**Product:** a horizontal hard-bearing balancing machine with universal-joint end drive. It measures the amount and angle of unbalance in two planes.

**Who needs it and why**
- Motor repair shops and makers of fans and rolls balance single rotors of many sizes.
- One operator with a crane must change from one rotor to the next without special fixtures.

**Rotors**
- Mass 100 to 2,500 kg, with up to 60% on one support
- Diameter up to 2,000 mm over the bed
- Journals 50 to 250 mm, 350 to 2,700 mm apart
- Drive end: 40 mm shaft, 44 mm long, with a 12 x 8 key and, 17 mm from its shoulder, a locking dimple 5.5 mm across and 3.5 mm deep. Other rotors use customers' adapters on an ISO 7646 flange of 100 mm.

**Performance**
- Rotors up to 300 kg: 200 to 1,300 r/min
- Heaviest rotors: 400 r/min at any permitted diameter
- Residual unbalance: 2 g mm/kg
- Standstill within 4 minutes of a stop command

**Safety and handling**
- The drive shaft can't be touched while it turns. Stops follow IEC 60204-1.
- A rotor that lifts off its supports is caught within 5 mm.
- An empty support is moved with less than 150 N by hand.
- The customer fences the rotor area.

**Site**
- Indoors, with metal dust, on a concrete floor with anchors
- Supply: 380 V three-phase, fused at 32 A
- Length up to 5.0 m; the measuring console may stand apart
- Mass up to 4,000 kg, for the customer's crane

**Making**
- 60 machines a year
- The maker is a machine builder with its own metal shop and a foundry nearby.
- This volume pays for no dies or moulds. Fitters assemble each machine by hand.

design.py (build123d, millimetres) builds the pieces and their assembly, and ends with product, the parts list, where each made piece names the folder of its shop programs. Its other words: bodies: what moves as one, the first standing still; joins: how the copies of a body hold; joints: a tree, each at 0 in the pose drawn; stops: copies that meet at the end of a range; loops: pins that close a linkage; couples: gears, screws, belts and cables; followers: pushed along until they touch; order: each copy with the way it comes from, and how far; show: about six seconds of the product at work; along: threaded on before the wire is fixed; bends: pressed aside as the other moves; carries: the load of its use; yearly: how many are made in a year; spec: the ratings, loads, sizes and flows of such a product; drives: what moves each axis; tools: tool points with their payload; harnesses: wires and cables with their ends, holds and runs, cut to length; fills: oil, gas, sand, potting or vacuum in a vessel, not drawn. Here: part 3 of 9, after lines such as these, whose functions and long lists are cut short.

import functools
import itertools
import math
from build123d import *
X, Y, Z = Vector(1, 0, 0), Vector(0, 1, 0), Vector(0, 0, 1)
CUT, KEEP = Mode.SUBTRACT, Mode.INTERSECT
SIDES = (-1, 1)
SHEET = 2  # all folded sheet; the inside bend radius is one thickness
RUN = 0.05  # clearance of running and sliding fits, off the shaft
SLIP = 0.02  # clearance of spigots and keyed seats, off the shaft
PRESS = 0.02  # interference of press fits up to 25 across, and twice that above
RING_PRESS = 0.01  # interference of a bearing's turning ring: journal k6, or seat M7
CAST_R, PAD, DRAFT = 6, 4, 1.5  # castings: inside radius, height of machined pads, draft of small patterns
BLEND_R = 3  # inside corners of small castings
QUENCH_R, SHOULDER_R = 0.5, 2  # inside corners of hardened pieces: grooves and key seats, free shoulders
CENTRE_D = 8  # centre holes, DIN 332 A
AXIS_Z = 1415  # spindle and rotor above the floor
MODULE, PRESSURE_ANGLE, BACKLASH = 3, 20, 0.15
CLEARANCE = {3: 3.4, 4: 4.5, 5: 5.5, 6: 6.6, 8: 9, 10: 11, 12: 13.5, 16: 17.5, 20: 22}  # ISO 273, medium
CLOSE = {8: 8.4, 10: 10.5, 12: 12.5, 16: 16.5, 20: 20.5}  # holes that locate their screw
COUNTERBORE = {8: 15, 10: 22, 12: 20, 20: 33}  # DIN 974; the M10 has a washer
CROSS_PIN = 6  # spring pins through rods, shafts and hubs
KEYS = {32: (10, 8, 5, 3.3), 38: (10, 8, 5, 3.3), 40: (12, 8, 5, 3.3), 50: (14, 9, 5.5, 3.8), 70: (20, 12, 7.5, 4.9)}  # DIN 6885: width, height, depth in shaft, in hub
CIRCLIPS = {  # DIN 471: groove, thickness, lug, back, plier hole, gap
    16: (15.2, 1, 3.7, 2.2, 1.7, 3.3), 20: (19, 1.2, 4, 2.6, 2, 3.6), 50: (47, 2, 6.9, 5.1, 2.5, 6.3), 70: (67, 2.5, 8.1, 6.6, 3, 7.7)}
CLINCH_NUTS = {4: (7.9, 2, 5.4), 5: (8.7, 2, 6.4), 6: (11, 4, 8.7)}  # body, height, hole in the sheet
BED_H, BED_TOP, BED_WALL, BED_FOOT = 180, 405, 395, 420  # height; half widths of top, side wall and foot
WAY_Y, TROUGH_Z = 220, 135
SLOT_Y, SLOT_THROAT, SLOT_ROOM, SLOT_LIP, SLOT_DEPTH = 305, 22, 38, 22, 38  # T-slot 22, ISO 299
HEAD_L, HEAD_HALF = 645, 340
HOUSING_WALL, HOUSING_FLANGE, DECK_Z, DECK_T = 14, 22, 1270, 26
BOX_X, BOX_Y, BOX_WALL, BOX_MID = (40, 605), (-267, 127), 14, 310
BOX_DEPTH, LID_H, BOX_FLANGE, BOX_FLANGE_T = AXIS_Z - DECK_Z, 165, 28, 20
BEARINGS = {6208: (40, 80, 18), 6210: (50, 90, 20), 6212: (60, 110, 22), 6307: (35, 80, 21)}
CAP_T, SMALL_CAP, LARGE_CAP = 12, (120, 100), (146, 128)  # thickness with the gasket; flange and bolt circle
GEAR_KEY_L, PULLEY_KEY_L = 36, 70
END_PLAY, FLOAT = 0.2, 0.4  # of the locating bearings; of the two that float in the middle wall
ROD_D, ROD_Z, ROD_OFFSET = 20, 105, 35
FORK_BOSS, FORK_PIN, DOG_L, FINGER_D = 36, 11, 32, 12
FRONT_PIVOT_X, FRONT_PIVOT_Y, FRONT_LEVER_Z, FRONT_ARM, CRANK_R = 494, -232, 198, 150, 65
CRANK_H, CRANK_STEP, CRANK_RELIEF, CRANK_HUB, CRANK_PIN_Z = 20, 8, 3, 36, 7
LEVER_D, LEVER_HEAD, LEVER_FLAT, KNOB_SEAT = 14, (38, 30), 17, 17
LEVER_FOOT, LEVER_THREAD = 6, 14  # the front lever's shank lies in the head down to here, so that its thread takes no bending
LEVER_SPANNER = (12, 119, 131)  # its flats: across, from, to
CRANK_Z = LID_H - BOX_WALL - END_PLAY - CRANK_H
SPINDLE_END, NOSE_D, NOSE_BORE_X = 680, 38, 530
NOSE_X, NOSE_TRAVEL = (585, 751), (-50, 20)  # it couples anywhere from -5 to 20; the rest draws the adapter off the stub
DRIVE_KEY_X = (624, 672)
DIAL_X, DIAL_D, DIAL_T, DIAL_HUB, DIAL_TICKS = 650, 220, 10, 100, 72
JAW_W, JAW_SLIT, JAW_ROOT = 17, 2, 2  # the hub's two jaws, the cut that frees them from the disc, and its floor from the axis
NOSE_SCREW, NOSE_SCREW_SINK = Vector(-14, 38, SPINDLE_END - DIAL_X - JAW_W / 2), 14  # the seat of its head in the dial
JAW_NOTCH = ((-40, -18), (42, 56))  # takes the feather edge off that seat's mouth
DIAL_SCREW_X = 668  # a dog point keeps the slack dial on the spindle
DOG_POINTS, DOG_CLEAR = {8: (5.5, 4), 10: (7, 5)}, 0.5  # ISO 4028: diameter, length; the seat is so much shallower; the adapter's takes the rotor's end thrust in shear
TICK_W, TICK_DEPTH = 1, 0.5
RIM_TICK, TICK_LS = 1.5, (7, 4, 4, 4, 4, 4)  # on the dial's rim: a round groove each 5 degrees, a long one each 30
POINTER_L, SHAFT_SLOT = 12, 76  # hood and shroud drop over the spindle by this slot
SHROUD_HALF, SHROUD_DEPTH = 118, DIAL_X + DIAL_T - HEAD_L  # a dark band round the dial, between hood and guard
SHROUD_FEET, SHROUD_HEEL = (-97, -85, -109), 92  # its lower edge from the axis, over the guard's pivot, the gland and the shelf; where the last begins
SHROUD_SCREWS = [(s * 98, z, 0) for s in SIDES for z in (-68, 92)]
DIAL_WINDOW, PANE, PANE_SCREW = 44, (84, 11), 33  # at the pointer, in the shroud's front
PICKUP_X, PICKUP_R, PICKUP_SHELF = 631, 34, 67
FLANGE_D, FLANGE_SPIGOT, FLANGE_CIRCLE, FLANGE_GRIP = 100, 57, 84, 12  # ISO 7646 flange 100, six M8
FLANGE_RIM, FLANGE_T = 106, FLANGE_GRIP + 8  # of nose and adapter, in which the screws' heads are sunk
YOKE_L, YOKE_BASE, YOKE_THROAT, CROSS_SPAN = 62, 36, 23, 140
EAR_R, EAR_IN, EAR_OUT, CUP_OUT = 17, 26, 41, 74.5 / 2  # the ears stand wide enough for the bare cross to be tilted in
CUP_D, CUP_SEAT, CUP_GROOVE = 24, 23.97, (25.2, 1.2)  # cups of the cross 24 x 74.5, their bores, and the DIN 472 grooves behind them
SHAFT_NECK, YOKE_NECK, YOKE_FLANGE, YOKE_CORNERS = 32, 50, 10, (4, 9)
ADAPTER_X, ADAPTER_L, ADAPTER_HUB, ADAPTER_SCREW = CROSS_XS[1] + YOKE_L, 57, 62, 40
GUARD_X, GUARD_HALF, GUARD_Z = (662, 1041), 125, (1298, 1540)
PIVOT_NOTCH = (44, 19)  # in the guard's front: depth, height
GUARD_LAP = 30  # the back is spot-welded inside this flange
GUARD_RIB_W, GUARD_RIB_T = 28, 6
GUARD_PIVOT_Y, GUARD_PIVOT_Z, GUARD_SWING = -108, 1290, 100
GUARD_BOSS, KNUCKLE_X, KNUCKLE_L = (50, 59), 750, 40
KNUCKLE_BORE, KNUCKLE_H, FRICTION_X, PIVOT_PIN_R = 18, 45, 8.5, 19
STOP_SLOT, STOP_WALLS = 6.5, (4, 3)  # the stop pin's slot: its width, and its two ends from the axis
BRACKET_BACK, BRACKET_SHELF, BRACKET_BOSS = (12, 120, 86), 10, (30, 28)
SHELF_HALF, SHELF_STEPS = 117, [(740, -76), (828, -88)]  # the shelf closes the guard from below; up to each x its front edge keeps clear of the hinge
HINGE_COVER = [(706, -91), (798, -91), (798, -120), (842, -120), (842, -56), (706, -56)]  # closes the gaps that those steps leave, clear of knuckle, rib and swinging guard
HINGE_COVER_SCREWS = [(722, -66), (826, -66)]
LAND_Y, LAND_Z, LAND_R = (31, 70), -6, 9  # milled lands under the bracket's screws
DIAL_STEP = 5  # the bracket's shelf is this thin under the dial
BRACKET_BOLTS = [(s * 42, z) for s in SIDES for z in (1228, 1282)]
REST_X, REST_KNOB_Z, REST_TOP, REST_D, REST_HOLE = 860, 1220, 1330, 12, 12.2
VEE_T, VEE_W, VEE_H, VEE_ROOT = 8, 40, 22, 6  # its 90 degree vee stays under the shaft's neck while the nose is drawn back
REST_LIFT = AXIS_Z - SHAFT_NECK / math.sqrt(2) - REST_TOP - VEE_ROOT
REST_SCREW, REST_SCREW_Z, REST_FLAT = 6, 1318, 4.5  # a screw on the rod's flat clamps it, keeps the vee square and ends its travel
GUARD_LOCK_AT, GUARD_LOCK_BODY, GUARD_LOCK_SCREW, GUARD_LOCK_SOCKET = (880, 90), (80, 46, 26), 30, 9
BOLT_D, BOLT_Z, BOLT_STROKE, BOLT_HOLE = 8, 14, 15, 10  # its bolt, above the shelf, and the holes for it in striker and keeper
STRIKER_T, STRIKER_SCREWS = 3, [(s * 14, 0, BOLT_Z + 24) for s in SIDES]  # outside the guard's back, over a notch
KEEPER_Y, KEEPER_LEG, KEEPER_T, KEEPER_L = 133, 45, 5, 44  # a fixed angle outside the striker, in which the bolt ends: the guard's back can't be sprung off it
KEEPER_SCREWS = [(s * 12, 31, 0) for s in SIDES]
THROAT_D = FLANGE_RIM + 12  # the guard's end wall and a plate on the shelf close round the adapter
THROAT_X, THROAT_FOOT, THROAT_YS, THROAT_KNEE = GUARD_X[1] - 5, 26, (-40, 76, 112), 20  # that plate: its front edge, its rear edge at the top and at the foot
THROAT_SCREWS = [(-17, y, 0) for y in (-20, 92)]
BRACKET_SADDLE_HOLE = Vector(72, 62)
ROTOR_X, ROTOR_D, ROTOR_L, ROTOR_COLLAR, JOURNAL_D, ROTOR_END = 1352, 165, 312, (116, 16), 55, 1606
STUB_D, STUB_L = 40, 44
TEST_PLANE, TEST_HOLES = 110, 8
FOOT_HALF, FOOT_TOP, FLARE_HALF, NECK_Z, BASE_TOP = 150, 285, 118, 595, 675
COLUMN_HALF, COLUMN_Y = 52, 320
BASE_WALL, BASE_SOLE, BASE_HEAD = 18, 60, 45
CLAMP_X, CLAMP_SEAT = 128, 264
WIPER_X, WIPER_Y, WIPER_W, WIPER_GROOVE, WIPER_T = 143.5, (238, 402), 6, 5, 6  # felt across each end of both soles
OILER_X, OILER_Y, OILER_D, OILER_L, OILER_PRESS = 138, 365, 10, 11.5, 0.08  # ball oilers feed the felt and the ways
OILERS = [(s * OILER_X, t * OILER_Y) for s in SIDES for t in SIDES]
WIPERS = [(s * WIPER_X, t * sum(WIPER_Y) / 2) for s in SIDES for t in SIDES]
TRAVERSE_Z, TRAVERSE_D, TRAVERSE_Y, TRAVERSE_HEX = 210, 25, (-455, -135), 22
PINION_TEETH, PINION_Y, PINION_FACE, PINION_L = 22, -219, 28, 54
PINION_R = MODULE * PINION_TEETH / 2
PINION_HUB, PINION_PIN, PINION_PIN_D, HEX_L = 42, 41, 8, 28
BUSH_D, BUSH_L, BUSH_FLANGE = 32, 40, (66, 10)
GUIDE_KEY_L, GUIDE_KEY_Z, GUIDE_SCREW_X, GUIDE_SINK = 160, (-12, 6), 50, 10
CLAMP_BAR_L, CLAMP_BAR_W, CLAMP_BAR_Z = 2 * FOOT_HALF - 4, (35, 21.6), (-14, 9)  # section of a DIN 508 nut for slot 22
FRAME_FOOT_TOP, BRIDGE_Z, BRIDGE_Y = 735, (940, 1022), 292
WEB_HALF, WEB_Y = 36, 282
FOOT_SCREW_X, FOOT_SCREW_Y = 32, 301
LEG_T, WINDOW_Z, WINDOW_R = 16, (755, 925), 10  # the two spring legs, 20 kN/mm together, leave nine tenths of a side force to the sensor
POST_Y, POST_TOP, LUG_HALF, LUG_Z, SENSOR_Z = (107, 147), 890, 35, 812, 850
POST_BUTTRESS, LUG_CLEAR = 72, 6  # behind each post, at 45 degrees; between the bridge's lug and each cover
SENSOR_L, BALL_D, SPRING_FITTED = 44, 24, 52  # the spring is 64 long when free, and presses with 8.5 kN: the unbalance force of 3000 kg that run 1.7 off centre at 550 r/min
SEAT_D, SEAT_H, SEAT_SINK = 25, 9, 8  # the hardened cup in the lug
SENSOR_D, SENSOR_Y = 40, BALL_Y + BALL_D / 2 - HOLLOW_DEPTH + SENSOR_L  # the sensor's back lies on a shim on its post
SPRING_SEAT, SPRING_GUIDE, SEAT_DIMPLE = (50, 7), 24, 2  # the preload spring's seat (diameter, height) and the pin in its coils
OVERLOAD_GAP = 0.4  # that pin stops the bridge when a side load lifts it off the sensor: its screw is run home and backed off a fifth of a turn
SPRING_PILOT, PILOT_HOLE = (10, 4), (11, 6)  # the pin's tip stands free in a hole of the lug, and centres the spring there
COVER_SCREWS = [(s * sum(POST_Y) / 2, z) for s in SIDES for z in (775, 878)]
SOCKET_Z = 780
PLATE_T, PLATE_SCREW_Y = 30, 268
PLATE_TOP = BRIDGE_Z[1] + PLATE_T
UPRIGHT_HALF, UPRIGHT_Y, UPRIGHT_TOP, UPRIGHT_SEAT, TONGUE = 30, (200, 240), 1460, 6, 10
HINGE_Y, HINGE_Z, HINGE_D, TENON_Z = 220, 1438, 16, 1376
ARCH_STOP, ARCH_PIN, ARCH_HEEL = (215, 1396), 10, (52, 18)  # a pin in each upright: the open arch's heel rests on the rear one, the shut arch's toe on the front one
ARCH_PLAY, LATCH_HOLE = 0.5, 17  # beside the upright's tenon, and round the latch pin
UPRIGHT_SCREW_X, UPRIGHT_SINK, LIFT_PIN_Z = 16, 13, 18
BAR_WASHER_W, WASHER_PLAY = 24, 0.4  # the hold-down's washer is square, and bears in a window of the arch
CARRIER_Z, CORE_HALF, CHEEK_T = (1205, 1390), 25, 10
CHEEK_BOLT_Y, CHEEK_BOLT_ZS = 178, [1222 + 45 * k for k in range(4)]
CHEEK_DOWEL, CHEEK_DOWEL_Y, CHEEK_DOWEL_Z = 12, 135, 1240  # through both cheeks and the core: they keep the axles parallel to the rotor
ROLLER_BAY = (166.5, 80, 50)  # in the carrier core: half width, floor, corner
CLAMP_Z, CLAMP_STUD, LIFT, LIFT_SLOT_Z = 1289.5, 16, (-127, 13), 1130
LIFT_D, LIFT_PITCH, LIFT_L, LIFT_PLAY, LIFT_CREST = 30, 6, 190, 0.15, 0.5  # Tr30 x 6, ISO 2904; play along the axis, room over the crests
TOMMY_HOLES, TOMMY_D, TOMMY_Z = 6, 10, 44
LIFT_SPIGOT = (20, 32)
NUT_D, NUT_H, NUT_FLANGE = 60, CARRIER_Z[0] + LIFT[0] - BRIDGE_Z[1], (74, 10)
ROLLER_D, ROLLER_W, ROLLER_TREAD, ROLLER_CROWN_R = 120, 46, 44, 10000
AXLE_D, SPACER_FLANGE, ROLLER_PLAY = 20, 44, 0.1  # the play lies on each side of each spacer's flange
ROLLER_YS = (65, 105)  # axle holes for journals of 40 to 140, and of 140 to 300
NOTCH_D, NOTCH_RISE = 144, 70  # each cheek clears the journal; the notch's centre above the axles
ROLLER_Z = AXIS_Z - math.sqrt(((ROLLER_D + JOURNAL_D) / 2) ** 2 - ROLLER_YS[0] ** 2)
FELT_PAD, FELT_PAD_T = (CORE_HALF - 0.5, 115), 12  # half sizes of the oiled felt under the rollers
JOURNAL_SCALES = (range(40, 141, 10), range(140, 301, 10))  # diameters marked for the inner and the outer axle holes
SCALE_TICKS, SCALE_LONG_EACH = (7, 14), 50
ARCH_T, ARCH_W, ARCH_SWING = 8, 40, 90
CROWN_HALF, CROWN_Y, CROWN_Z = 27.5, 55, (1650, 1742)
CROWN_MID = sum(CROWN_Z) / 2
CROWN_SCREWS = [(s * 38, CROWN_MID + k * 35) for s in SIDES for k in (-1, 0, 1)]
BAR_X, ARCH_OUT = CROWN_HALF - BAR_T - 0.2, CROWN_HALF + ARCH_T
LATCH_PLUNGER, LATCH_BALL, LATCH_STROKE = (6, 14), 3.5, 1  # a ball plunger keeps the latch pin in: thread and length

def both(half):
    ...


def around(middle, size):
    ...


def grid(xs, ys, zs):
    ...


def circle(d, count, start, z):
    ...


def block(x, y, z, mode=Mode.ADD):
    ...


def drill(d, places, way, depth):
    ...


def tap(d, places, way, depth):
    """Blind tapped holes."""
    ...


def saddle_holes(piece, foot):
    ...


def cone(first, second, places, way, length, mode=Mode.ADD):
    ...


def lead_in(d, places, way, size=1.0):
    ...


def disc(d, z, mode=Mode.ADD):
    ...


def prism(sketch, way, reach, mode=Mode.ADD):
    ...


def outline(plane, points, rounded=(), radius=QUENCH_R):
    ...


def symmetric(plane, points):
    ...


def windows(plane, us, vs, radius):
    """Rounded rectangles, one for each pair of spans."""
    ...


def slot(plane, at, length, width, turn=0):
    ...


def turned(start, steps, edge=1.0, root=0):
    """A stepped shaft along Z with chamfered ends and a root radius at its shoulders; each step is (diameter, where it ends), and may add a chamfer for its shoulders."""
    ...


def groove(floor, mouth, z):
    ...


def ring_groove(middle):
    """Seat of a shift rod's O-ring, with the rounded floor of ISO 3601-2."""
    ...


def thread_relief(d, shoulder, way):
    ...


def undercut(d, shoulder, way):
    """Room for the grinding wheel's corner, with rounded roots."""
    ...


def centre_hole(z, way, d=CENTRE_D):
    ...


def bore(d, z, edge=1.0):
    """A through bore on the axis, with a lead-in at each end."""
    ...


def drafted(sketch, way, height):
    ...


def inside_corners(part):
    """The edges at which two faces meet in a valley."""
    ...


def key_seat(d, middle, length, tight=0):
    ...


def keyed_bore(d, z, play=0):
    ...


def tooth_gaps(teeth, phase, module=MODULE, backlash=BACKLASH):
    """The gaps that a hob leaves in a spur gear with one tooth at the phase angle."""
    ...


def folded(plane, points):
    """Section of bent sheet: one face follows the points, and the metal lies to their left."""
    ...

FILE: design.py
def make_shift_shaft():
    foot, (head, high) = CRANK_Z - FRONT_LEVER_Z, LEVER_HEAD
    with BuildPart() as shaft:  # the lever's axis is x
        turned(foot, [(ROD_D - RUN, -high / 2), (head, high / 2, 0.5)])
        ring_groove(LID_H - FRONT_LEVER_Z)
        block((LEVER_FLAT, head), both(head), both(high), CUT)
        drill(LEVER_D, [(LEVER_FLAT, 0, 0)], -X, LEVER_FLAT - LEVER_FOOT)
        tap(10, [(LEVER_FOOT, 0, 0)], -X, LEVER_THREAD + 1)
        drill(CROSS_PIN, [(0, -ROD_D / 2, foot + CRANK_PIN_Z)], Y, ROD_D)
    return shaft.part


def make_shift_crank():
    with BuildPart() as crank:
        with BuildSketch() as plan:
            Circle(CRANK_HUB / 2)
            with Locations((-CRANK_R / 2, 0)):
                SlotCenterToCenter(CRANK_R, 2 * FINGER_D)
            fillet(plan.vertices().filter_by_position(Axis.X, -CRANK_HUB / 2, 0), 10)
        extrude(amount=CRANK_H)
        groove(CRANK_HUB, 4 * CRANK_R, (0, CRANK_STEP))  # the arm clears the dog
        groove(CRANK_HUB, 4 * CRANK_R, (CRANK_H - CRANK_RELIEF, CRANK_H))  # and the lid's cast ceiling: only the hub meets the spot face
        disc(ROD_D, (0, CRANK_H), CUT)
        drill(FINGER_D - PRESS, [(-CRANK_R, 0, 0)], Z, CRANK_H)
        drill(CROSS_PIN, [(0, -CRANK_HUB / 2, CRANK_PIN_Z)], Y, CRANK_HUB)
    return crank.part


def make_front_lever():
    seat, (flats, *span) = FRONT_ARM - KNOB_SEAT, LEVER_SPANNER
    with BuildPart() as lever:  # bright bar, h9
        turned(LEVER_FOOT - LEVER_THREAD, [(10, LEVER_FOOT), (LEVER_D - SLIP, seat), (10, FRONT_ARM - 2)])
        thread_relief(10, LEVER_FOOT, -1)
        thread_relief(10, seat, 1)
        for s in SIDES:
            block((s * flats / 2, s * LEVER_D), both(LEVER_D), span, CUT)  # for a spanner
    return lever.part


# ---------------------------------------------------------------- spindle nose, universal shaft, guard


def dog_floor(shaft, screw):
    """Distance from a shaft's axis to the floor of a dog point's seat."""
    return shaft / 2 - DOG_POINTS[screw][1] + DOG_CLEAR


def dog_seats(shaft, screw, zs):
    drill(DOG_POINTS[screw][0], grid([-dog_floor(shaft, screw)], [0], zs), -X, shaft / 2)


def drive_key_outline(before, behind):
    low, high = DRIVE_KEY_X[0] - before, DRIVE_KEY_X[1] + behind
    return slot(Plane.XZ, (0, (low + high) / 2), high - low, KEYS[NOSE_D][0], 90)


def make_drive_key():
    with BuildPart() as key:  # passes the spindle's wall: drives nose and dial, and trips the pickup
        prism(slot(Plane.XZ, (0, 0), DRIVE_KEY_X[1] - DRIVE_KEY_X[0] - RUN, KEYS[NOSE_D][0] - RUN, 90), Y, (NOSE_D / 2 - KEYS[NOSE_D][2] + RUN, PICKUP_R - 1))
    return key.part


def flange_holes(face, way):
    drill(CLOSE[8], circle(FLANGE_CIRCLE, 6, 30, face), Z * way, FLANGE_GRIP)
    drill(COUNTERBORE[8], circle(FLANGE_CIRCLE, 6, 30, face + way * FLANGE_GRIP), Z * way, FLANGE_T - FLANGE_GRIP)


def make_spindle_nose():
    with BuildPart() as nose:
        turned(NOSE_X[0], [(NOSE_D - RUN, NOSE_X[1] - FLANGE_T), (FLANGE_RIM, NOSE_X[1], 0.5), (FLANGE_SPIGOT - SLIP, NOSE_X[1] + 2)], 0.5)
        undercut(NOSE_D, NOSE_X[1] - FLANGE_T, -1)
        centre_hole(NOSE_X[0], 1)
        centre_hole(NOSE_X[1] + 2, -1)
        prism(drive_key_outline(NOSE_TRAVEL[1], -NOSE_TRAVEL[0]), Y, (NOSE_D / 2 - KEYS[NOSE_D][2], NOSE_D), CUT)
        flange_holes(NOSE_X[1], -1)
    return nose.part


def make_angle_dial():
    long, key = SPINDLE_END - DIAL_X, both(KEYS[NOSE_D][0] / 2)
    with BuildPart() as dial:
        turned(0, [(DIAL_D, DIAL_T, 0.5), (DIAL_HUB, long)], 0.5)
        bore(BEARINGS[6212][0] + SLIP, (0, long))
        block(key, (0, PICKUP_R - 1), (0, long), CUT)
        block(key, (0, DIAL_HUB), (long - JAW_W, long), CUT)
        block(both(DIAL_HUB), (JAW_ROOT, DIAL_HUB), (long - JAW_W - JAW_SLIT, long - JAW_W), CUT)
        drill(NOSE_SCREW_SINK, [NOSE_SCREW], -X, DIAL_HUB)
        prism(windows(Plane.XY, [JAW_NOTCH[0]], [JAW_NOTCH[1]], 3), Z, (long - JAW_W, long), CUT)
        drill(CLEARANCE[8], [NOSE_SCREW], X, -NOSE_SCREW.X)
        drill(8, [NOSE_SCREW], X, DIAL_HUB)
        drill(10, [(0, 0, DIAL_SCREW_X - DIAL_X)], -Y, DIAL_HUB)
        for k, length in enumerate(TICK_LS):
            drill(RIM_TICK, circle(DIAL_D + RIM_TICK - 2 * TICK_DEPTH, DIAL_TICKS // len(TICK_LS), 360 * k / DIAL_TICKS, DIAL_T), -Z, length)
    return dial.part


def make_dial_pointer():
    with BuildPart() as pointer:
        prism(folded(Plane.XZ, [(0, 22), (0, 0), (POINTER_L, 0)]), Y, both(6))
        for s in SIDES:
            prism(outline(Plane.XY, [(POINTER_L / 2, s * 6), (POINTER_L, s * 6), (POINTER_L, s * 0.5)]), Z, (0, SHEET), CUT)
    return pointer.part


def make_dial_shroud():
    half, flat, slot_half, (front, middle, rear) = SHROUD_HALF, SHROUD_HALF - 2 * SHEET, SHAFT_SLOT / 2, SHROUD_FEET
    under = [(-half, rear), (SHROUD_HEEL, rear), (SHROUD_HEEL, middle), (slot_half, middle), (slot_half, 0), (-slot_half, 0), (-slot_half, front), (-half, front)]
    with BuildPart() as shroud:  # a tray behind the dial, whose three flanges close the gap to the guard; its front is at -x
        prism(folded(Plane.XZ, [(-half, SHROUD_DEPTH), (-half, 0), (half, 0), (half, SHROUD_DEPTH)]), Y, (rear, flat))
        prism(folded(Plane.YZ, [(0, 0), (half, 0), (half, SHROUD_DEPTH)]), X, both(flat))
        prism(outline(Plane.XY, under), Z, (0, SHROUD_DEPTH), CUT)
        disc(SHAFT_SLOT, (0, SHEET), CUT)
        block((-half, -DIAL_D / 2), around(0, DIAL_WINDOW), (0, SHROUD_DEPTH), CUT)
        drill(CLEARANCE[4], SHROUD_SCREWS, Z, SHEET)
        drill(3, grid([-half], both(PANE_SCREW), [SHROUD_DEPTH - PANE[1] / 2]), X, SHEET)
    return shroud.part


def make_dial_pane():
    with BuildPart() as pane:
        prism(windows(Plane.XY, [around(0, PANE[0])], [around(0, PANE[1])], 2), Z, (0, SHEET))
        drill(CLEARANCE[3], grid(both(PANE_SCREW), [0], [0]), Z, SHEET)
    return pane.part


def make_pickup_bracket():
    bolt, reach = LARGE_CAP[1] / math.sqrt(8), PICKUP_X - BOX_X[1] - CAP_T
    with BuildPart() as bracket:
        prism(folded(Plane.XZ, [(reach + 10, PICKUP_SHELF), (0, PICKUP_SHELF), (0, bolt - 9)]), Y, both(15))
        block((0, SHEET), both(bolt + 10), around(bolt, 18))
        drill(CLEARANCE[8], grid([0], both(bolt), [bolt]), X, SHEET)
        drill(CLOSE[12], [(reach, 0, PICKUP_SHELF)], -Z, SHEET)
    return bracket.part


def yoke_fork(centre, way, corner):
    """Two ears on the x axis about a cross at z = centre; their base lies along way."""
    with BuildPart() as fork:
        prism(slot(Plane.YZ, (0, centre + way * YOKE_BASE / 2), YOKE_BASE + 2 * EAR_R, 2 * EAR_R, 90), X, both(EAR_OUT))
        block(both(EAR_OUT), both(EAR_R), around(centre, 2 * YOKE_BASE), KEEP)
        prism(windows(Plane.XZ, [both(EAR_IN)], [(centre - way * YOKE_BASE, centre + way * YOKE_THROAT)], corner), Y, both(EAR_R), CUT)
        drill(CUP_SEAT, [(-EAR_OUT, 0, centre)], X, 2 * EAR_OUT)
        for s in SIDES:
            drill(CUP_GROOVE[0], [(s * CUP_OUT, 0, centre)], X * s, CUP_GROOVE[1])
    return fork.part


def make_flange_yoke():
    fork = yoke_fork(YOKE_L, -1, YOKE_CORNERS[0])
    with BuildPart() as yoke:
        turned(0, [(FLANGE_D, YOKE_FLANGE)], 0.5)
        disc(YOKE_NECK, (0, YOKE_L - YOKE_BASE))
        add(fork)
        disc(FLANGE_SPIGOT, (0, 2.5), CUT)
        lead_in(FLANGE_SPIGOT, [(0, 0, 0)], Z, 0.5)
        drill(8, circle(FLANGE_CIRCLE, 6, 30, 0), Z, YOKE_FLANGE)
    return yoke.part


def make_double_yoke():
    forks = [yoke_fork(0, 1, YOKE_CORNERS[1]), yoke_fork(CROSS_SPAN, -1, YOKE_CORNERS[1])]
    with BuildPart() as yoke:  # both forks in one plane, so that the joints' speed ripples cancel
        disc(SHAFT_NECK, (YOKE_BASE, CROSS_SPAN - YOKE_BASE))
        add(forks)
    return yoke.part


def make_adapter():
    with BuildPart() as adapter:
        turned(-2, [(FLANGE_SPIGOT - SLIP, 0), (FLANGE_RIM, FLANGE_T, 0.5), (ADAPTER_HUB, ADAPTER_L)], 0.5)
        keyed_bore(STUB_D, (-2, ADAPTER_L), RUN)
        flange_holes(0, 1)
        drill(8, [(0, 0, ADAPTER_SCREW)], -X, ADAPTER_HUB)
    return adapter.part


def make_calibration_rotor():
    shoulder, (collar, step) = ADAPTER_X + ADAPTER_L - ROTOR_X, ROTOR_COLLAR
    with BuildPart() as rotor:
        turned(shoulder - STUB_L, [(STUB_D - SLIP, shoulder), (JOURNAL_D, -ROTOR_L / 2 - step, 1), (collar, -ROTOR_L / 2, 1), (ROTOR_D, ROTOR_L / 2, 2),
                                   (collar, ROTOR_L / 2 + step, 1), (JOURNAL_D, ROTOR_END - ROTOR_X)])
        fillet([edge for edge in inside_corners(rotor.part) if edge.radius > JOURNAL_D], SHOULDER_R)
        undercut(STUB_D, shoulder, -1)
        for s, end in zip(SIDES, (shoulder - STUB_L, ROTOR_END - ROTOR_X)):
            undercut(JOURNAL_D, s * (ROTOR_L / 2 + step), s)
            centre_hole(end, -s)
        key_seat(STUB_D, shoulder - STUB_L / 2, GEAR_KEY_L, PRESS)  # P9
        dog_seats(STUB_D, 8, [ADAPTER_X + ADAPTER_SCREW - ROTOR_X])
        for way in circle(2, TEST_HOLES, 0, 0):  # for test weights in two planes
            tap(8, [way * (ROTOR_D / 2) + Z * z for z in both(TEST_PLANE)], -way, 16)
    return rotor.part


def make_test_weight():
    with BuildPart() as weight:
        turned(-12, [(8, 0), (24, 7)])
        thread_relief(8, 0, -1)
    return weight.part


def make_shaft_guard():
    long, high = GUARD_X[1] - GUARD_X[0], GUARD_Z[1] - GUARD_Z[0]
    front = (-GUARD_HALF, SHEET - GUARD_HALF)
    with BuildPart() as guard:
        prism(folded(Plane.YZ, [(GUARD_HALF, high - GUARD_LAP), (GUARD_HALF, high), (-GUARD_HALF, high), (-GUARD_HALF, 0)]), X, (0, long))
        prism(windows(Plane.XZ, [both(PIVOT_NOTCH[0])], [both(PIVOT_NOTCH[1])], 3), Y, front, CUT)  # clears the pivot's boss
    return guard.part


def make_guard_back():
    lock = Vector(GUARD_LOCK_AT[0] - GUARD_X[0], 0, BRACKET_SHELF)
    with BuildPart() as back:
        prism(windows(Plane.XZ, [(0, GUARD_X[1] - GUARD_X[0])], [(0, GUARD_Z[1] - GUARD_Z[0] - 2 * SHEET)], SHEET), Y, (-SHEET, 0))
        prism(slot(Plane.XZ, (lock.X, 0), 2 * (lock.Z + BOLT_Z + BOLT_D), 2 * BOLT_D, 90), Y, (-SHEET, 0), CUT)
        drill(CLINCH_NUTS[5][2], [lock + at for at in STRIKER_SCREWS], -Y, SHEET)
    return back.part


def make_guard_rib():
    front, back, top, bend = SHEET - GUARD_HALF, GUARD_HALF - 3 * SHEET, GUARD_Z[1] - GUARD_Z[0] - SHEET, 2 * SHEET
    knee = (front + GUARD_RIB_W, top - GUARD_RIB_W)
    with BuildPart() as rib:  # carries the guard's weight, and a hand's push, into the knuckle
        prism(outline(Plane.YZ, [(front, bend), (knee[0], bend), knee, (back, knee[1]), (back, top), (front + bend, top), (front, top - bend)], [knee], 20), X, (0, GUARD_RIB_T))
    return rib.part


def make_guard_end():
    front, back, low, top, bend = SHEET - GUARD_HALF, GUARD_HALF - 2 * SHEET, BRACKET_SHELF + 3, GUARD_Z[1] - GUARD_Z[0] - SHEET, 2 * SHEET
    reach = Vector(-GUARD_PIVOT_Y, AXIS_Z - GUARD_PIVOT_Z)
    with BuildPart() as end:  # ties front, top and back together; the adapter leaves by its slot as the guard swings
        with BuildSketch(Plane.YZ):
            Polygon((front, low), (back, low), (back, top), (front + bend, top), (front, top - bend), align=None)
            with BuildLine(mode=Mode.PRIVATE):
                way = CenterArc((GUARD_PIVOT_Y, GUARD_PIVOT_Z - GUARD_Z[0]), reach.length, 0, reach.get_angle(X))
            SlotArc(way, THROAT_D, mode=CUT)
        extrude(amount=SHEET)
    return end.part


def make_throat_plate():
    high, (front, top, rear) = AXIS_Z - GUARD_Z[0] - BRACKET_SHELF, THROAT_YS
    with BuildPart() as plate:  # stands behind the slot in the guard's end
        prism(folded(Plane.XZ, [(-THROAT_FOOT, 0), (0, 0), (0, high)]), Y, (front, rear))
        prism(outline(Plane.YZ, [(rear, THROAT_KNEE), (rear, high), (top, high)]), X, (-SHEET, 0), CUT)
        drill(THROAT_D, [(0, 0, high)], -X, SHEET)
        drill(CLEARANCE[5], THROAT_SCREWS, Z, SHEET)
    return plate.part


def make_hinge_cover():
    with BuildPart() as cover:  # lies under the shelf, and is fitted once the guard hangs
        prism(outline(Plane.XY, HINGE_COVER), Z, (-SHEET, 0))
        drill(CLEARANCE[5], HINGE_COVER_SCREWS, -Z, SHEET)
    return cover.part


def make_bolt_keeper():
    with BuildPart() as keeper:  # bright, sharp-edged angle; z = 0 is the shelf's underside
        block(around(0, KEEPER_L), (0, KEEPER_LEG), (-KEEPER_T, 0))
        block(around(0, KEEPER_L), (0, KEEPER_T), (0, KEEPER_LEG - KEEPER_T))
        drill(BOLT_HOLE, [(0, 0, BRACKET_SHELF + BOLT_Z)], Y, KEEPER_T)
        drill(CLEARANCE[6], KEEPER_SCREWS, -Z, KEEPER_T)
    return keeper.part


def make_guard_pivot():
    knuckle = KNUCKLE_X - HEAD_L
    with BuildPart() as pivot:
        turned(-HOUSING_WALL - 12, [(16, 0), (*GUARD_BOSS, 1), (24, knuckle - END_PLAY), (KNUCKLE_BORE - RUN, knuckle + KNUCKLE_L)], 1.5)
        thread_relief(16, 0, -1)
        drill(CROSS_PIN, [(-KNUCKLE_BORE / 2, 0, knuckle + KNUCKLE_L / 2)], X, KNUCKLE_BORE)
        drill(CROSS_PIN, [(-PIVOT_PIN_R, 0, 0)], Z, 14)  # pinned against turning
    return pivot.part

def make_guard_knuckle():
    half, (shut, opened) = GUARD_PIVOT_Y + GUARD_HALF - SHEET, STOP_WALLS
    with BuildPart() as knuckle:
        disc(2 * half, (0, KNUCKLE_L))
        block(both(half), (0, KNUCKLE_H), (0, KNUCKLE_L))
        bore(KNUCKLE_BORE, (0, KNUCKLE_L), 0.5)
        drill(10, [(0, 0, FRICTION_X)], Y, KNUCKLE_H)
        drill(CLEARANCE[10], [(0, KNUCKLE_H, FRICTION_X)], -Y, 15)
        with BuildSketch(Plane.XY.offset(KNUCKLE_L / 2)):  # the stop pin swings in this slot
            Polygon((0, 0), *[Vector(x, -opened).rotate(Axis.Z, -GUARD_SWING) for x in (0, 2 * half)], (2 * half, -2 * half), (2 * half, shut), (0, shut), align=None)
        extrude(amount=STOP_SLOT / 2, both=True, mode=CUT)
    return knuckle.part


def guard_bracket_casting():
    """z = 0 is the guard's lower edge, and the mould's parting."""
    rest, start, end = REST_X - HEAD_L, GUARD_X[0] + 3 - HEAD_L, GUARD_X[1] - 3 - HEAD_L
    back, wide, deep = BRACKET_BACK
    (first, near), (second, far) = ((x - HEAD_L, y) for x, y in SHELF_STEPS)
    plan = [(-PAD - 1, near), (first, near), (first, far), (second, far), (second, -SHELF_HALF), (end, -SHELF_HALF), (end, SHELF_HALF), (-PAD - 1, SHELF_HALF)]
    shelf = outline(Plane.XY, plan, plan, 5)
    lug = windows(Plane.XY, [(start + 8, start + 58)], [(80, GUARD_HALF + 5)], 4)  # the guard shuts on it
    with BuildPart() as rib:
        drafted(windows(Plane.XY, [(0, rest)], [both(8)], 4), -Z, deep)
        prism(outline(Plane.XZ, [(0, PAD - deep), (back, PAD - deep), (rest - 16, -PAD), (rest - 15, 0), (0, 0)]), Y, both(wide), KEEP)
    with BuildPart() as under:
        drafted(windows(Plane.XY, [(-PAD - 1, back + PAD)], [both(wide / 2)], 4), -Z, deep)
        drafted(lug, -Z, BRACKET_SHELF)
        add(rib.part)
        block((-wide, 2 * rest), both(2 * wide), (0, BRACKET_SHELF))
        fillet(inside_corners(under.part), BLEND_R)
        prism(shelf + lug, Z, (-deep, 0), KEEP)
    with BuildPart() as step:
        drafted(shelf, Z, BRACKET_SHELF)
        block((-wide, 2 * rest), both(2 * wide), (-BRACKET_SHELF, 0))
        fillet(inside_corners(step.part), BLEND_R)
        prism(lug, Z, (0, BRACKET_SHELF / 2), KEEP)
    with BuildPart() as casting:
        drafted(shelf, Z, BRACKET_SHELF)
        cone(BRACKET_BOSS[0] + 2, BRACKET_BOSS[0], [(rest, 0, 0)], Z, BRACKET_BOSS[1])
        fillet(inside_corners(casting.part), BLEND_R)
        prism(outline(Plane.XZ, [(-back, DIAL_STEP), (start, DIAL_STEP), (start + BRACKET_SHELF, BRACKET_SHELF), (-back, BRACKET_SHELF)], [(start, DIAL_STEP)], CAST_R), Y, both(wide), CUT)
        add([under.part, step.part])
    return casting.part


def make_guard_bracket():
    back, wide, deep = BRACKET_BACK
    bolts = [Vector(0, y, z - GUARD_Z[0]) for y, z in BRACKET_BOLTS]
    with BuildPart() as bracket:
        add(guard_bracket_casting())
        block((-back, 0), both(wide), both(deep), CUT)
        drill(REST_HOLE, [(REST_X - HEAD_L, 0, 0)], Z, BRACKET_BOSS[1])
        drill(CLEARANCE[10], bolts, X, back)
        for s in SIDES:
            prism(slot(Plane.XY, (back + LAND_R, s * sum(LAND_Y) / 2), LAND_Y[1] - LAND_Y[0] + 2 * LAND_R, 2 * LAND_R, 90), Z, (-deep, LAND_Z), CUT)
        drill(REST_SCREW, [(REST_X - HEAD_L, 0, REST_SCREW_Z - GUARD_Z[0])], -Y, BRACKET_BOSS[0])
        drill(5, grid(around(GUARD_LOCK_AT[0] - HEAD_L, 2 * GUARD_LOCK_SCREW), GUARD_LOCK_AT[1:], [0]), Z, BRACKET_SHELF)
        drill(4, [BRACKET_SADDLE_HOLE], Z, BRACKET_SHELF)
        drill(5, [X * (THROAT_X - HEAD_L) + at for at in THROAT_SCREWS], Z, BRACKET_SHELF)
        drill(5, [Vector(*at) - X * HEAD_L for at in HINGE_COVER_SCREWS], Z, BRACKET_SHELF)
        drill(6, [Vector(GUARD_LOCK_AT[0] - HEAD_L, KEEPER_Y) - at for at in KEEPER_SCREWS], Z, BRACKET_SHELF)
    return bracket.part


def rest_flat():
    top = REST_SCREW_Z + REST_SCREW / 2 - REST_KNOB_Z
    return (top - REST_SCREW - REST_LIFT, top)


def make_shaft_rest():
    with BuildPart() as rest:  # pushed up by its knob, it props the uncoupled shaft
        turned(0, [(8, 11), (REST_D, REST_TOP - REST_KNOB_Z, 0.5)], 0.8)
        thread_relief(8, 11, -1)
        block(both(REST_D), (-REST_D, -REST_FLAT), rest_flat(), CUT)
    return rest.part


def make_rest_vee():
    with BuildPart() as vee:
        half = [(VEE_W / 4, 0), (VEE_W / 2, VEE_H / 2), (VEE_W / 2, VEE_H), (VEE_H - VEE_ROOT, VEE_H)]
        prism(outline(Plane.XY, [*half, (0, VEE_ROOT), *[(-u, v) for u, v in reversed(half)]]), Z, (0, VEE_T))
    return vee.part


# ---------------------------------------------------------------- pedestals


def pedestal_base_casting():
    foot, neck, top = (z - BED_H for z in (FOOT_TOP, NECK_Z, BASE_TOP))
    wall, rib = BASE_WALL, (PINION_Y + PINION_L + END_PLAY, TRAVERSE_Y[1])
    with BuildPart() as core:
        with BuildSketch(Plane.XZ) as room:
            add(Plane.XZ.to_local_coords(symmetric(Plane.XZ, [(FLARE_HALF - wall, 0), (FLARE_HALF - wall, foot), (COLUMN_HALF - wall, neck), (COLUMN_HALF - wall, top - BASE_HEAD)])))
            fillet(room.vertices().group_by(Axis.Y)[-1], 2 * CAST_R)
        prism(room.sketch, Y, both(BED_TOP))
        prism(symmetric(Plane.YZ, [(WAY_Y + 15, 0), (WAY_Y + 15, BASE_SOLE), (BED_TOP - wall, BASE_SOLE), (BED_TOP - wall, foot), (COLUMN_Y - wall, top)]), X, both(FOOT_HALF), KEEP)
        prism(windows(Plane.XY, [both(FOOT_HALF - wall)], [both(WAY_Y + 15)], 2 * CAST_R), Z, (0, foot - wall))
    with BuildPart() as casting:
        prism(symmetric(Plane.XZ, [(FOOT_HALF, 0), (FOOT_HALF, foot), (FLARE_HALF, foot), (COLUMN_HALF, neck), (COLUMN_HALF, top)]), Y, both(BED_TOP))
        prism(symmetric(Plane.YZ, [(BED_TOP, 0), (BED_TOP, foot), (COLUMN_Y, top)]), X, both(FOOT_HALF), KEEP)
        add(core.part, mode=CUT)
        block(both(FOOT_HALF), rib, (0, BASE_SOLE))  # carries the inner bush
        block(both(FOOT_HALF), both(WAY_Y + 3), (0, 5), CUT)  # clears the rack
    return casting.part


def make_pedestal_base():
    foot = FOOT_TOP - BED_H
    with BuildPart() as base:
        add(pedestal_base_casting())
        drill(BUSH_D, [(0, -BED_TOP, TRAVERSE_Z - BED_H)], Y, BED_TOP + TRAVERSE_Y[1])
        drill(CLOSE[20], grid(both(CLAMP_X), both(SLOT_Y), [0]), Z, foot)  # close, for the screws take the clamp bars along
        drill(COUNTERBORE[20], grid(both(CLAMP_X), both(SLOT_Y), [CLAMP_SEAT - BED_H]), Z, foot)
        prism(slot(Plane.XY, (0, -SLOT_Y), GUIDE_KEY_L, SLOT_THROAT), Z, (0, GUIDE_KEY_Z[1]), CUT)
        tap(8, grid(both(GUIDE_SCREW_X), [-SLOT_Y], [GUIDE_KEY_Z[1]]), Z, 20)
        tap(16, grid(both(FOOT_SCREW_X), both(FOOT_SCREW_Y), [BASE_TOP - BED_H]), -Z, 34)  # they take eye bolts for lifting, too
        drill(OILER_D, [(*at, foot) for at in OILERS], -Z, foot)
        for at in WIPERS:
            prism(wiper_outline(at), Z, (0, WIPER_GROOVE), CUT)
        saddle_holes("Pedestal base", BED_H)
    return base.part


def wiper_outline(at):
    return slot(Plane.XY, at, WIPER_Y[1] - WIPER_Y[0], WIPER_W, 90)


def make_way_wiper():
    with BuildPart() as wiper:
        prism(wiper_outline((0, 0)), Z, (0, WIPER_T))
    return wiper.part


def make_clamp_bar():
    (wide, narrow), (low, high) = CLAMP_BAR_W, CLAMP_BAR_Z
    with BuildPart() as bar:  # its shoulders lie on z = 0
        prism(symmetric(Plane.YZ, [(wide / 2, low), (wide / 2, 0), (narrow / 2, 0), (narrow / 2, high)]), X, both(CLAMP_BAR_L / 2))
        drill(20, grid(both(CLAMP_X), [0], [low]), Z, high - low)
    return bar.part


def make_guide_key():
    screws = grid(both(GUIDE_SCREW_X), [0], GUIDE_KEY_Z[:1])
    with BuildPart() as key:  # runs in the front T-slot
        prism(slot(Plane.XY, (0, 0), GUIDE_KEY_L - RUN, SLOT_THROAT - RUN), Z, GUIDE_KEY_Z)
        drill(CLEARANCE[8], screws, Z, GUIDE_KEY_Z[1] - GUIDE_KEY_Z[0])
        drill(COUNTERBORE[8], screws, Z, GUIDE_SINK)
    return key.part


def make_traverse_shaft():
    with BuildPart() as shaft:  # z runs across the bed
        turned(TRAVERSE_Y[0], [(30, -BED_TOP - BUSH_FLANGE[1] - 0.2), (TRAVERSE_D - RUN, TRAVERSE_Y[1])])
        centre_hole(TRAVERSE_Y[1], -1)
        with BuildSketch(Plane.XY.offset(TRAVERSE_Y[0])):
            Circle(16)
            RegularPolygon(TRAVERSE_HEX / 2 - RUN, 6, major_radius=False, mode=CUT)
        extrude(amount=HEX_L, mode=CUT)
        drill(PINION_PIN_D, [(0, -TRAVERSE_D, PINION_Y + PINION_PIN)], Y, 2 * TRAVERSE_D)
    return shaft.part


def make_traverse_pinion():
    with BuildPart() as pinion:
        turned(0, [(2 * (PINION_R + MODULE), PINION_FACE, 1), (PINION_HUB, PINION_L)])
        bore(TRAVERSE_D, (0, PINION_L))
        prism(tooth_gaps(PINION_TEETH, 90), Z, (0, PINION_FACE), CUT)
        drill(PINION_PIN_D, [(0, -PINION_HUB / 2, PINION_PIN)], Y, PINION_HUB)
    return pinion.part


def make_traverse_bush():
    with BuildPart() as bush:  # the step under its flange clears the bed's edge
        turned(-BUSH_FLANGE[1], [(BUSH_FLANGE[0], -1), (BUSH_FLANGE[0] - 12, 0), (BUSH_D + 2 * PRESS, BUSH_L)])
        bore(TRAVERSE_D, (-BUSH_FLANGE[1], BUSH_L), 0.5)
    return bush.part


def frame_window():
    """Corners of the opening that leaves two spring legs, two fixed posts and the bridge's lug."""
    (low, high), leg = WINDOW_Z, WEB_Y - LEG_T
    half = [(POST_Y[0], low), (POST_Y[0], POST_TOP), (POST_Y[1], POST_TOP), (POST_Y[1], low + POST_BUTTRESS), (POST_Y[1] + POST_BUTTRESS, low),
            (leg, low), (leg, high), (LUG_HALF, high), (LUG_HALF, LUG_Z)]
    return [(s * y, z - BASE_TOP) for s in SIDES for y, z in half[::s]]


def sensing_frame_casting(stock=0):
    foot, low, high = (z - BASE_TOP for z in (FRAME_FOOT_TOP, *BRIDGE_Z))
    with BuildPart() as casting:
        block(both(COLUMN_HALF), both(COLUMN_Y), (0, foot))
        block(both(WEB_HALF), both(WEB_Y), (foot, low))
        prism(symmetric(Plane.XZ, [(COLUMN_HALF - 8, low), (COLUMN_HALF, low + 8), (COLUMN_HALF, high)]), Y, both(BRIDGE_Y))
        with BuildSketch(Plane.YZ) as opening:
            Polygon(*frame_window(), align=None)
            fillet(opening.vertices(), WINDOW_R)
            if stock:
                offset(amount=-stock)
        extrude(amount=WEB_HALF, both=True, mode=CUT)
        for s in SIDES:  # the lug is cast thinner than the posts, and sways free of the covers
            root, thin = WINDOW_Z[1] - BASE_TOP, s * (WEB_HALF - LUG_CLEAR)
            relief = [(thin, LUG_Z - BASE_TOP), (thin, root), (s * WEB_HALF, root + LUG_CLEAR), (s * WEB_HALF, LUG_Z - BASE_TOP)]
            prism(outline(Plane.XZ, relief), Y, both(LUG_HALF + 2 * WINDOW_R), CUT)
    return casting.part


def make_sensing_frame():
    high, sensor = BRIDGE_Z[1] - BASE_TOP, SENSOR_Z - BASE_TOP
    with BuildPart() as frame:
        add(sensing_frame_casting())
        drill(CLEARANCE[16], grid(both(FOOT_SCREW_X), both(FOOT_SCREW_Y), [0]), Z, FRAME_FOOT_TOP - BASE_TOP)
        tap(16, grid(both(FOOT_SCREW_X), both(PLATE_SCREW_Y), [high]), -Z, 30)
        drill(LIFT_D + 2, [(0, 0, high)], -Z, LIFT_L - NUT_H + 3)
        drill(SEAT_D, [(0, LUG_HALF, sensor)], -Y, SEAT_SINK)
        drill(PILOT_HOLE[0], [(0, -LUG_HALF, sensor)], Y, PILOT_HOLE[1])
        for s, hole in zip(SIDES, (16, CLEARANCE[10])):
            drill(hole, [(0, s * POST_Y[0], sensor)], Y * s, POST_Y[1] - POST_Y[0])
            tap(5, [(s * WEB_HALF, y, z - BASE_TOP) for y, z in COVER_SCREWS], X * -s, 12)
        saddle_holes("Sensing frame", BASE_TOP)
    return frame.part


def sensor_cover(socket):
    with BuildPart() as cover:  # screwed to the posts, clear of legs, bridge and lug
        prism(windows(Plane.XY, [both(WEB_Y - LEG_T - 3)], [(WINDOW_Z[0] - 12 - SENSOR_Z, WINDOW_Z[1] - 3 - SENSOR_Z)], 8), Z, (0, SHEET))
        drill(CLEARANCE[5], [(y, z - SENSOR_Z) for y, z in COVER_SCREWS], Z, SHEET)
        if socket:
            drill(CLOSE[12], [(0, SOCKET_Z - SENSOR_Z)], Z, SHEET)
    return cover.part


def make_sensor_cover():
    return sensor_cover(False)


def make_socket_cover():
    return sensor_cover(True)


def make_sensor_shim():
    # Ground at assembly until the ball lies without play while the spring is slack; the spring alone then preloads the sensor
    return make_ring(CLEARANCE[10], SENSOR_D, POST_Y[0] - SENSOR_Y)


def make_spring_seat():
    stop = SPRING_SEAT[1] + SPRING_FITTED - OVERLOAD_GAP
    with BuildPart() as seat:
        turned(0, [SPRING_SEAT, (SPRING_GUIDE, stop), (SPRING_PILOT[0], stop + SPRING_PILOT[1])], 0.5)
        disc(CLOSE[16], (0, SEAT_DIMPLE), CUT)
    return seat.part


def make_bridge_plate():
    with BuildPart() as plate:
        block(both(COLUMN_HALF), both(BRIDGE_Y), (0, PLATE_T))
        for s in SIDES:
            block(both(COLUMN_HALF), [s * y for y in UPRIGHT_Y], (PLATE_T - UPRIGHT_SEAT, PLATE_T), CUT)
        disc(NUT_D, (0, PLATE_T), CUT)
        disc(NUT_FLANGE[0] + 1, (0, NUT_FLANGE[1] + 0.2), CUT)
        drill(CLEARANCE[16], grid(both(FOOT_SCREW_X), both(PLATE_SCREW_Y), [0]), Z, PLATE_T)
        drill(CLEARANCE[12], grid(both(UPRIGHT_SCREW_X), both(HINGE_Y), [0]), Z, PLATE_T)
        drill(COUNTERBORE[12], grid(both(UPRIGHT_SCREW_X), both(HINGE_Y), [0]), Z, UPRIGHT_SINK)
    return plate.part


def journal_scale(k):
    """Height above the upright's foot, and length, of each tick: with the cheek's lower edge on it, that journal lies on the spindle's axis."""
    zero = CARRIER_Z[0] + AXIS_Z - ROLLER_Z - PLATE_TOP + UPRIGHT_SEAT
    return [(zero - math.sqrt(((ROLLER_D + d) / 2) ** 2 - ROLLER_YS[k] ** 2), SCALE_TICKS[d % SCALE_LONG_EACH == 0]) for d in JOURNAL_SCALES[k]]


def make_upright():
    foot, half = PLATE_TOP - UPRIGHT_SEAT, (UPRIGHT_Y[1] - UPRIGHT_Y[0]) / 2
    slot_z = (LIFT_SLOT_Z - foot, CLAMP_Z + LIFT[1] + CLAMP_STUD / 2 - foot)
    with BuildPart() as upright:  # its tongue points to -y
        block(both(UPRIGHT_HALF), both(half), (0, TENON_Z - foot))
        block(both(CROWN_HALF - ARCH_PLAY), both(half), (0, UPRIGHT_TOP - foot))
        block(both(CORE_HALF - RUN), (-half - TONGUE, 0), (UPRIGHT_SEAT + 10, CARRIER_Z[1] + LIFT[1] - foot))
        prism(slot(Plane.XZ, (0, sum(slot_z) / 2), slot_z[1] - slot_z[0], CLEARANCE[CLAMP_STUD], 90), Y, both(half + TONGUE), CUT)
        drill(HINGE_D, [(-UPRIGHT_HALF, 0, HINGE_Z - foot)], X, 2 * UPRIGHT_HALF)
        drill(ARCH_PIN, [(-UPRIGHT_HALF, ARCH_STOP[0] - HINGE_Y, ARCH_STOP[1] - foot)], X, 2 * UPRIGHT_HALF)
        tap(12, grid(both(UPRIGHT_SCREW_X), [0], [0]), Z, 28)
        drill(LATCH_PLUNGER[0], [(0, 0, UPRIGHT_TOP - foot)], -Z, UPRIGHT_TOP - HINGE_Z)  # for the plunger; in the rear upright it oils the hinge
        for k, s in enumerate(SIDES):
            with BuildSketch(Plane.YZ.offset(s * UPRIGHT_HALF)):
                for z, length in journal_scale(k):
                    with Locations((-half, z)):
                        SlotOverall(2 * length, TICK_W)
            extrude(amount=-s * TICK_DEPTH, mode=CUT)
    return upright.part


def make_carrier_core():
    low, high = CARRIER_Z
    half, (fork, floor, corner) = UPRIGHT_Y[0] - TONGUE - RUN, ROLLER_BAY
    with BuildPart() as core:
        block(both(CORE_HALF), both(half), (0, high - low))
        prism(windows(Plane.YZ, [both(fork)], [(floor, 2 * (high - low))], corner), X, both(CORE_HALF), CUT)
        drill(10, grid([-CORE_HALF], both(CHEEK_BOLT_Y), [z - low for z in CHEEK_BOLT_ZS]), X, 2 * CORE_HALF)
        drill(CHEEK_DOWEL, grid([-CORE_HALF], both(CHEEK_DOWEL_Y), [CHEEK_DOWEL_Z - low]), X, 2 * CORE_HALF)
        for s in SIDES:
            tap(CLAMP_STUD, [(0, s * half, CLAMP_Z - low)], Y * -s, 30)
        disc(LIFT_SPIGOT[0], (0, LIFT_SPIGOT[1] + 4), CUT)
        drill(CROSS_PIN, [(-CORE_HALF, 0, LIFT_PIN_Z)], X, 2 * CORE_HALF)
    return core.part


def make_carrier_cheek():
    low, high = CARRIER_Z
    with BuildPart() as cheek:
        block((0, CHEEK_T), both(UPRIGHT_Y[0] - 0.5), (0, high - low))
        drill(NOTCH_D, [(0, 0, ROLLER_Z + NOTCH_RISE - low)], X, CHEEK_T)
        drill(AXLE_D, [(0, s * y, ROLLER_Z - low) for s in SIDES for y in ROLLER_YS], X, CHEEK_T)
        drill(CLEARANCE[10], grid([0], both(CHEEK_BOLT_Y), [z - low for z in CHEEK_BOLT_ZS]), X, CHEEK_T)
        drill(CHEEK_DOWEL, grid([0], both(CHEEK_DOWEL_Y), [CHEEK_DOWEL_Z - low]), X, CHEEK_T)
    return cheek.part


def roller_radius(z):
    return ROLLER_D / 2 - ROLLER_CROWN_R + math.sqrt(ROLLER_CROWN_R**2 - z**2)


def make_roller():
    half, tread, (_, outer, width) = ROLLER_W / 2, ROLLER_TREAD / 2, BEARINGS[6307]
    seat, shoulder = (outer - RING_PRESS) / 2, half - width
    side = [(roller_radius(tread), tread), (ROLLER_D / 2 - 1, half), (seat + 0.8, half), (seat, half - 0.8), (seat, shoulder), (outer / 2 - 3, shoulder)]
    with BuildPart() as roller:  # crowned over its whole tread
        with BuildSketch(Plane.XZ) as section:
            with BuildLine():
                Polyline(*side, *[(u, -z) for u, z in reversed(side)])
                ThreePointArc(*[(roller_radius(z), z) for z in (-tread, 0, tread)])
            make_face()
            fillet([section.vertices().sort_by_distance((seat, z))[0] for z in both(shoulder)], QUENCH_R)
        revolve(axis=Axis.Z)
    return roller.part


def make_roller_wiper():
    with BuildPart() as wiper:  # lies under both pairs of axle holes
        prism(windows(Plane.XY, [both(FELT_PAD[0])], [both(FELT_PAD[1])], 3), Z, (0, FELT_PAD_T))
    return wiper.part


def make_roller_spacer():
    long = CORE_HALF - ROLLER_PLAY
    with BuildPart() as spacer:  # two meet inside a roller's bearings, so that no squeeze of the cheeks passes through the balls
        turned(0, [(BEARINGS[6307][0] - SLIP, ROLLER_W / 2 + ROLLER_PLAY), (SPACER_FLANGE, long)], 0.5)
        bore(AXLE_D, (0, long))
    return spacer.part


def clipped_pin(d, grip, head, play):
    """A headed pin from z = 0 with a DIN 471 groove behind its grip."""
    floor, width = CIRCLIPS[d][:2]
    with BuildPart() as pin:
        turned(-5, [(head, 0), (d - play, grip + 5)], 0.8)
        groove(floor, d, (grip, grip + width + 0.1))
        centre_hole(grip + 5, -1, CENTRE_D / 2)
    return pin.part


def make_roller_axle():
    return clipped_pin(AXLE_D, 2 * (CORE_HALF + CHEEK_T), 25, SLIP)


def make_hinge_pin():
    return clipped_pin(HINGE_D, 2 * ARCH_OUT, 22, RUN)


def lift_groove(side):
    """(radius, width) at the floor and past the mouth of the screw's (side -1) or the nut's (side 1) groove."""
    depths = (LIFT_PITCH / 4 + LIFT_CREST, -LIFT_PITCH / 4 - LIFT_CREST)
    return [(LIFT_D / 2 - LIFT_PITCH / 4 + side * deep, LIFT_PITCH / 2 + LIFT_PLAY * (side < 0) - 2 * deep * math.tan(math.radians(15))) for deep in depths]


def lift_thread(side, start, end):
    """Cuts a right-hand groove that passes +x at z = start."""
    (floor, narrow), (mouth, wide) = lift_groove(side)
    with BuildPart() as turn:
        sweep(outline(Plane.XZ, [(floor, -narrow / 2), (mouth, -wide / 2), (mouth, wide / 2), (floor, narrow / 2)]), Edge.make_helix(LIFT_PITCH, LIFT_PITCH, floor), is_frenet=True)
    for z in range(start, end + LIFT_PITCH // 2, LIFT_PITCH):
        add(Pos(0, 0, z) * turn.part, mode=CUT)


def lift_screw_blank():
    with BuildPart() as blank:
        turned(-LIFT_L, [(LIFT_D, 0, 1.5), (LIFT_SPIGOT[0] - SLIP, LIFT_SPIGOT[1])], 1.5)
        centre_hole(-LIFT_L, 1)
    return blank.part


def make_lift_screw():
    with BuildPart() as screw:
        add(lift_screw_blank())
        lift_thread(-1, (-LIFT_L // LIFT_PITCH - 1) * LIFT_PITCH, 0)
        drill(CROSS_PIN, [(-LIFT_D / 2, 0, LIFT_PIN_Z)], X, LIFT_D)
    return screw.part


def lift_nut_blank():
    with BuildPart() as blank:
        turned(0, [NUT_FLANGE, (NUT_D - 2 * RUN, NUT_H)])
        bore(LIFT_D - LIFT_PITCH, (0, NUT_H), 1.5)
    return blank.part


def make_lift_nut():
    with BuildPart() as nut:
        add(lift_nut_blank())
        lift_thread(1, (CARRIER_Z[0] - BRIDGE_Z[1] + LIFT_PITCH // 2) % LIFT_PITCH - LIFT_PITCH, NUT_H)
        for way in circle(2, TOMMY_HOLES, 0, 0):
            drill(TOMMY_D, [way * (NUT_D / 2) + Z * TOMMY_Z], -way, TOMMY_D)
    return nut.part


def make_safety_arch():
    with BuildPart() as arch:  # x runs across the bed, and the hinge lies at +x
        with BuildSketch():
            Circle(HINGE_Y + ARCH_W / 2)
            Circle(HINGE_Y - ARCH_W / 2, mode=CUT)
            Rectangle(4 * HINGE_Y, 2 * HINGE_Y, align=(Align.CENTER, Align.MIN), mode=KEEP)
            with Locations((0, HINGE_Y - 10)):
                Rectangle(2 * CROWN_Y, CROWN_Z[1] - HINGE_Z - HINGE_Y + 10, align=(Align.CENTER, Align.MIN))
            with Locations((HINGE_Y, 0)):
                Rectangle(*ARCH_HEEL, align=Align.MIN)
            with Locations((-ARCH_STOP[0], 0)):
                Rectangle(ARCH_W / 2, HINGE_Z - ARCH_STOP[1] - ARCH_PIN / 2, align=(Align.CENTER, Align.MAX))
            for s, hole in zip(SIDES, (LATCH_HOLE, HINGE_D)):
                with Locations((s * HINGE_Y, 0)):
                    Circle(ARCH_W / 2)
                    Circle(hole / 2, mode=CUT)
        extrude(amount=ARCH_T)
        drill(CLEARANCE[10], [(y, z - HINGE_Z) for y, z in CROWN_SCREWS], Z, ARCH_T)
        prism(windows(Plane.XY, [around(0, BAR_WASHER_W + WASHER_PLAY)], [around(CROWN_MID - HINGE_Z, BAR_WASHER_W + WASHER_PLAY)], 3), Z, (0, ARCH_T), CUT)
    return arch.part
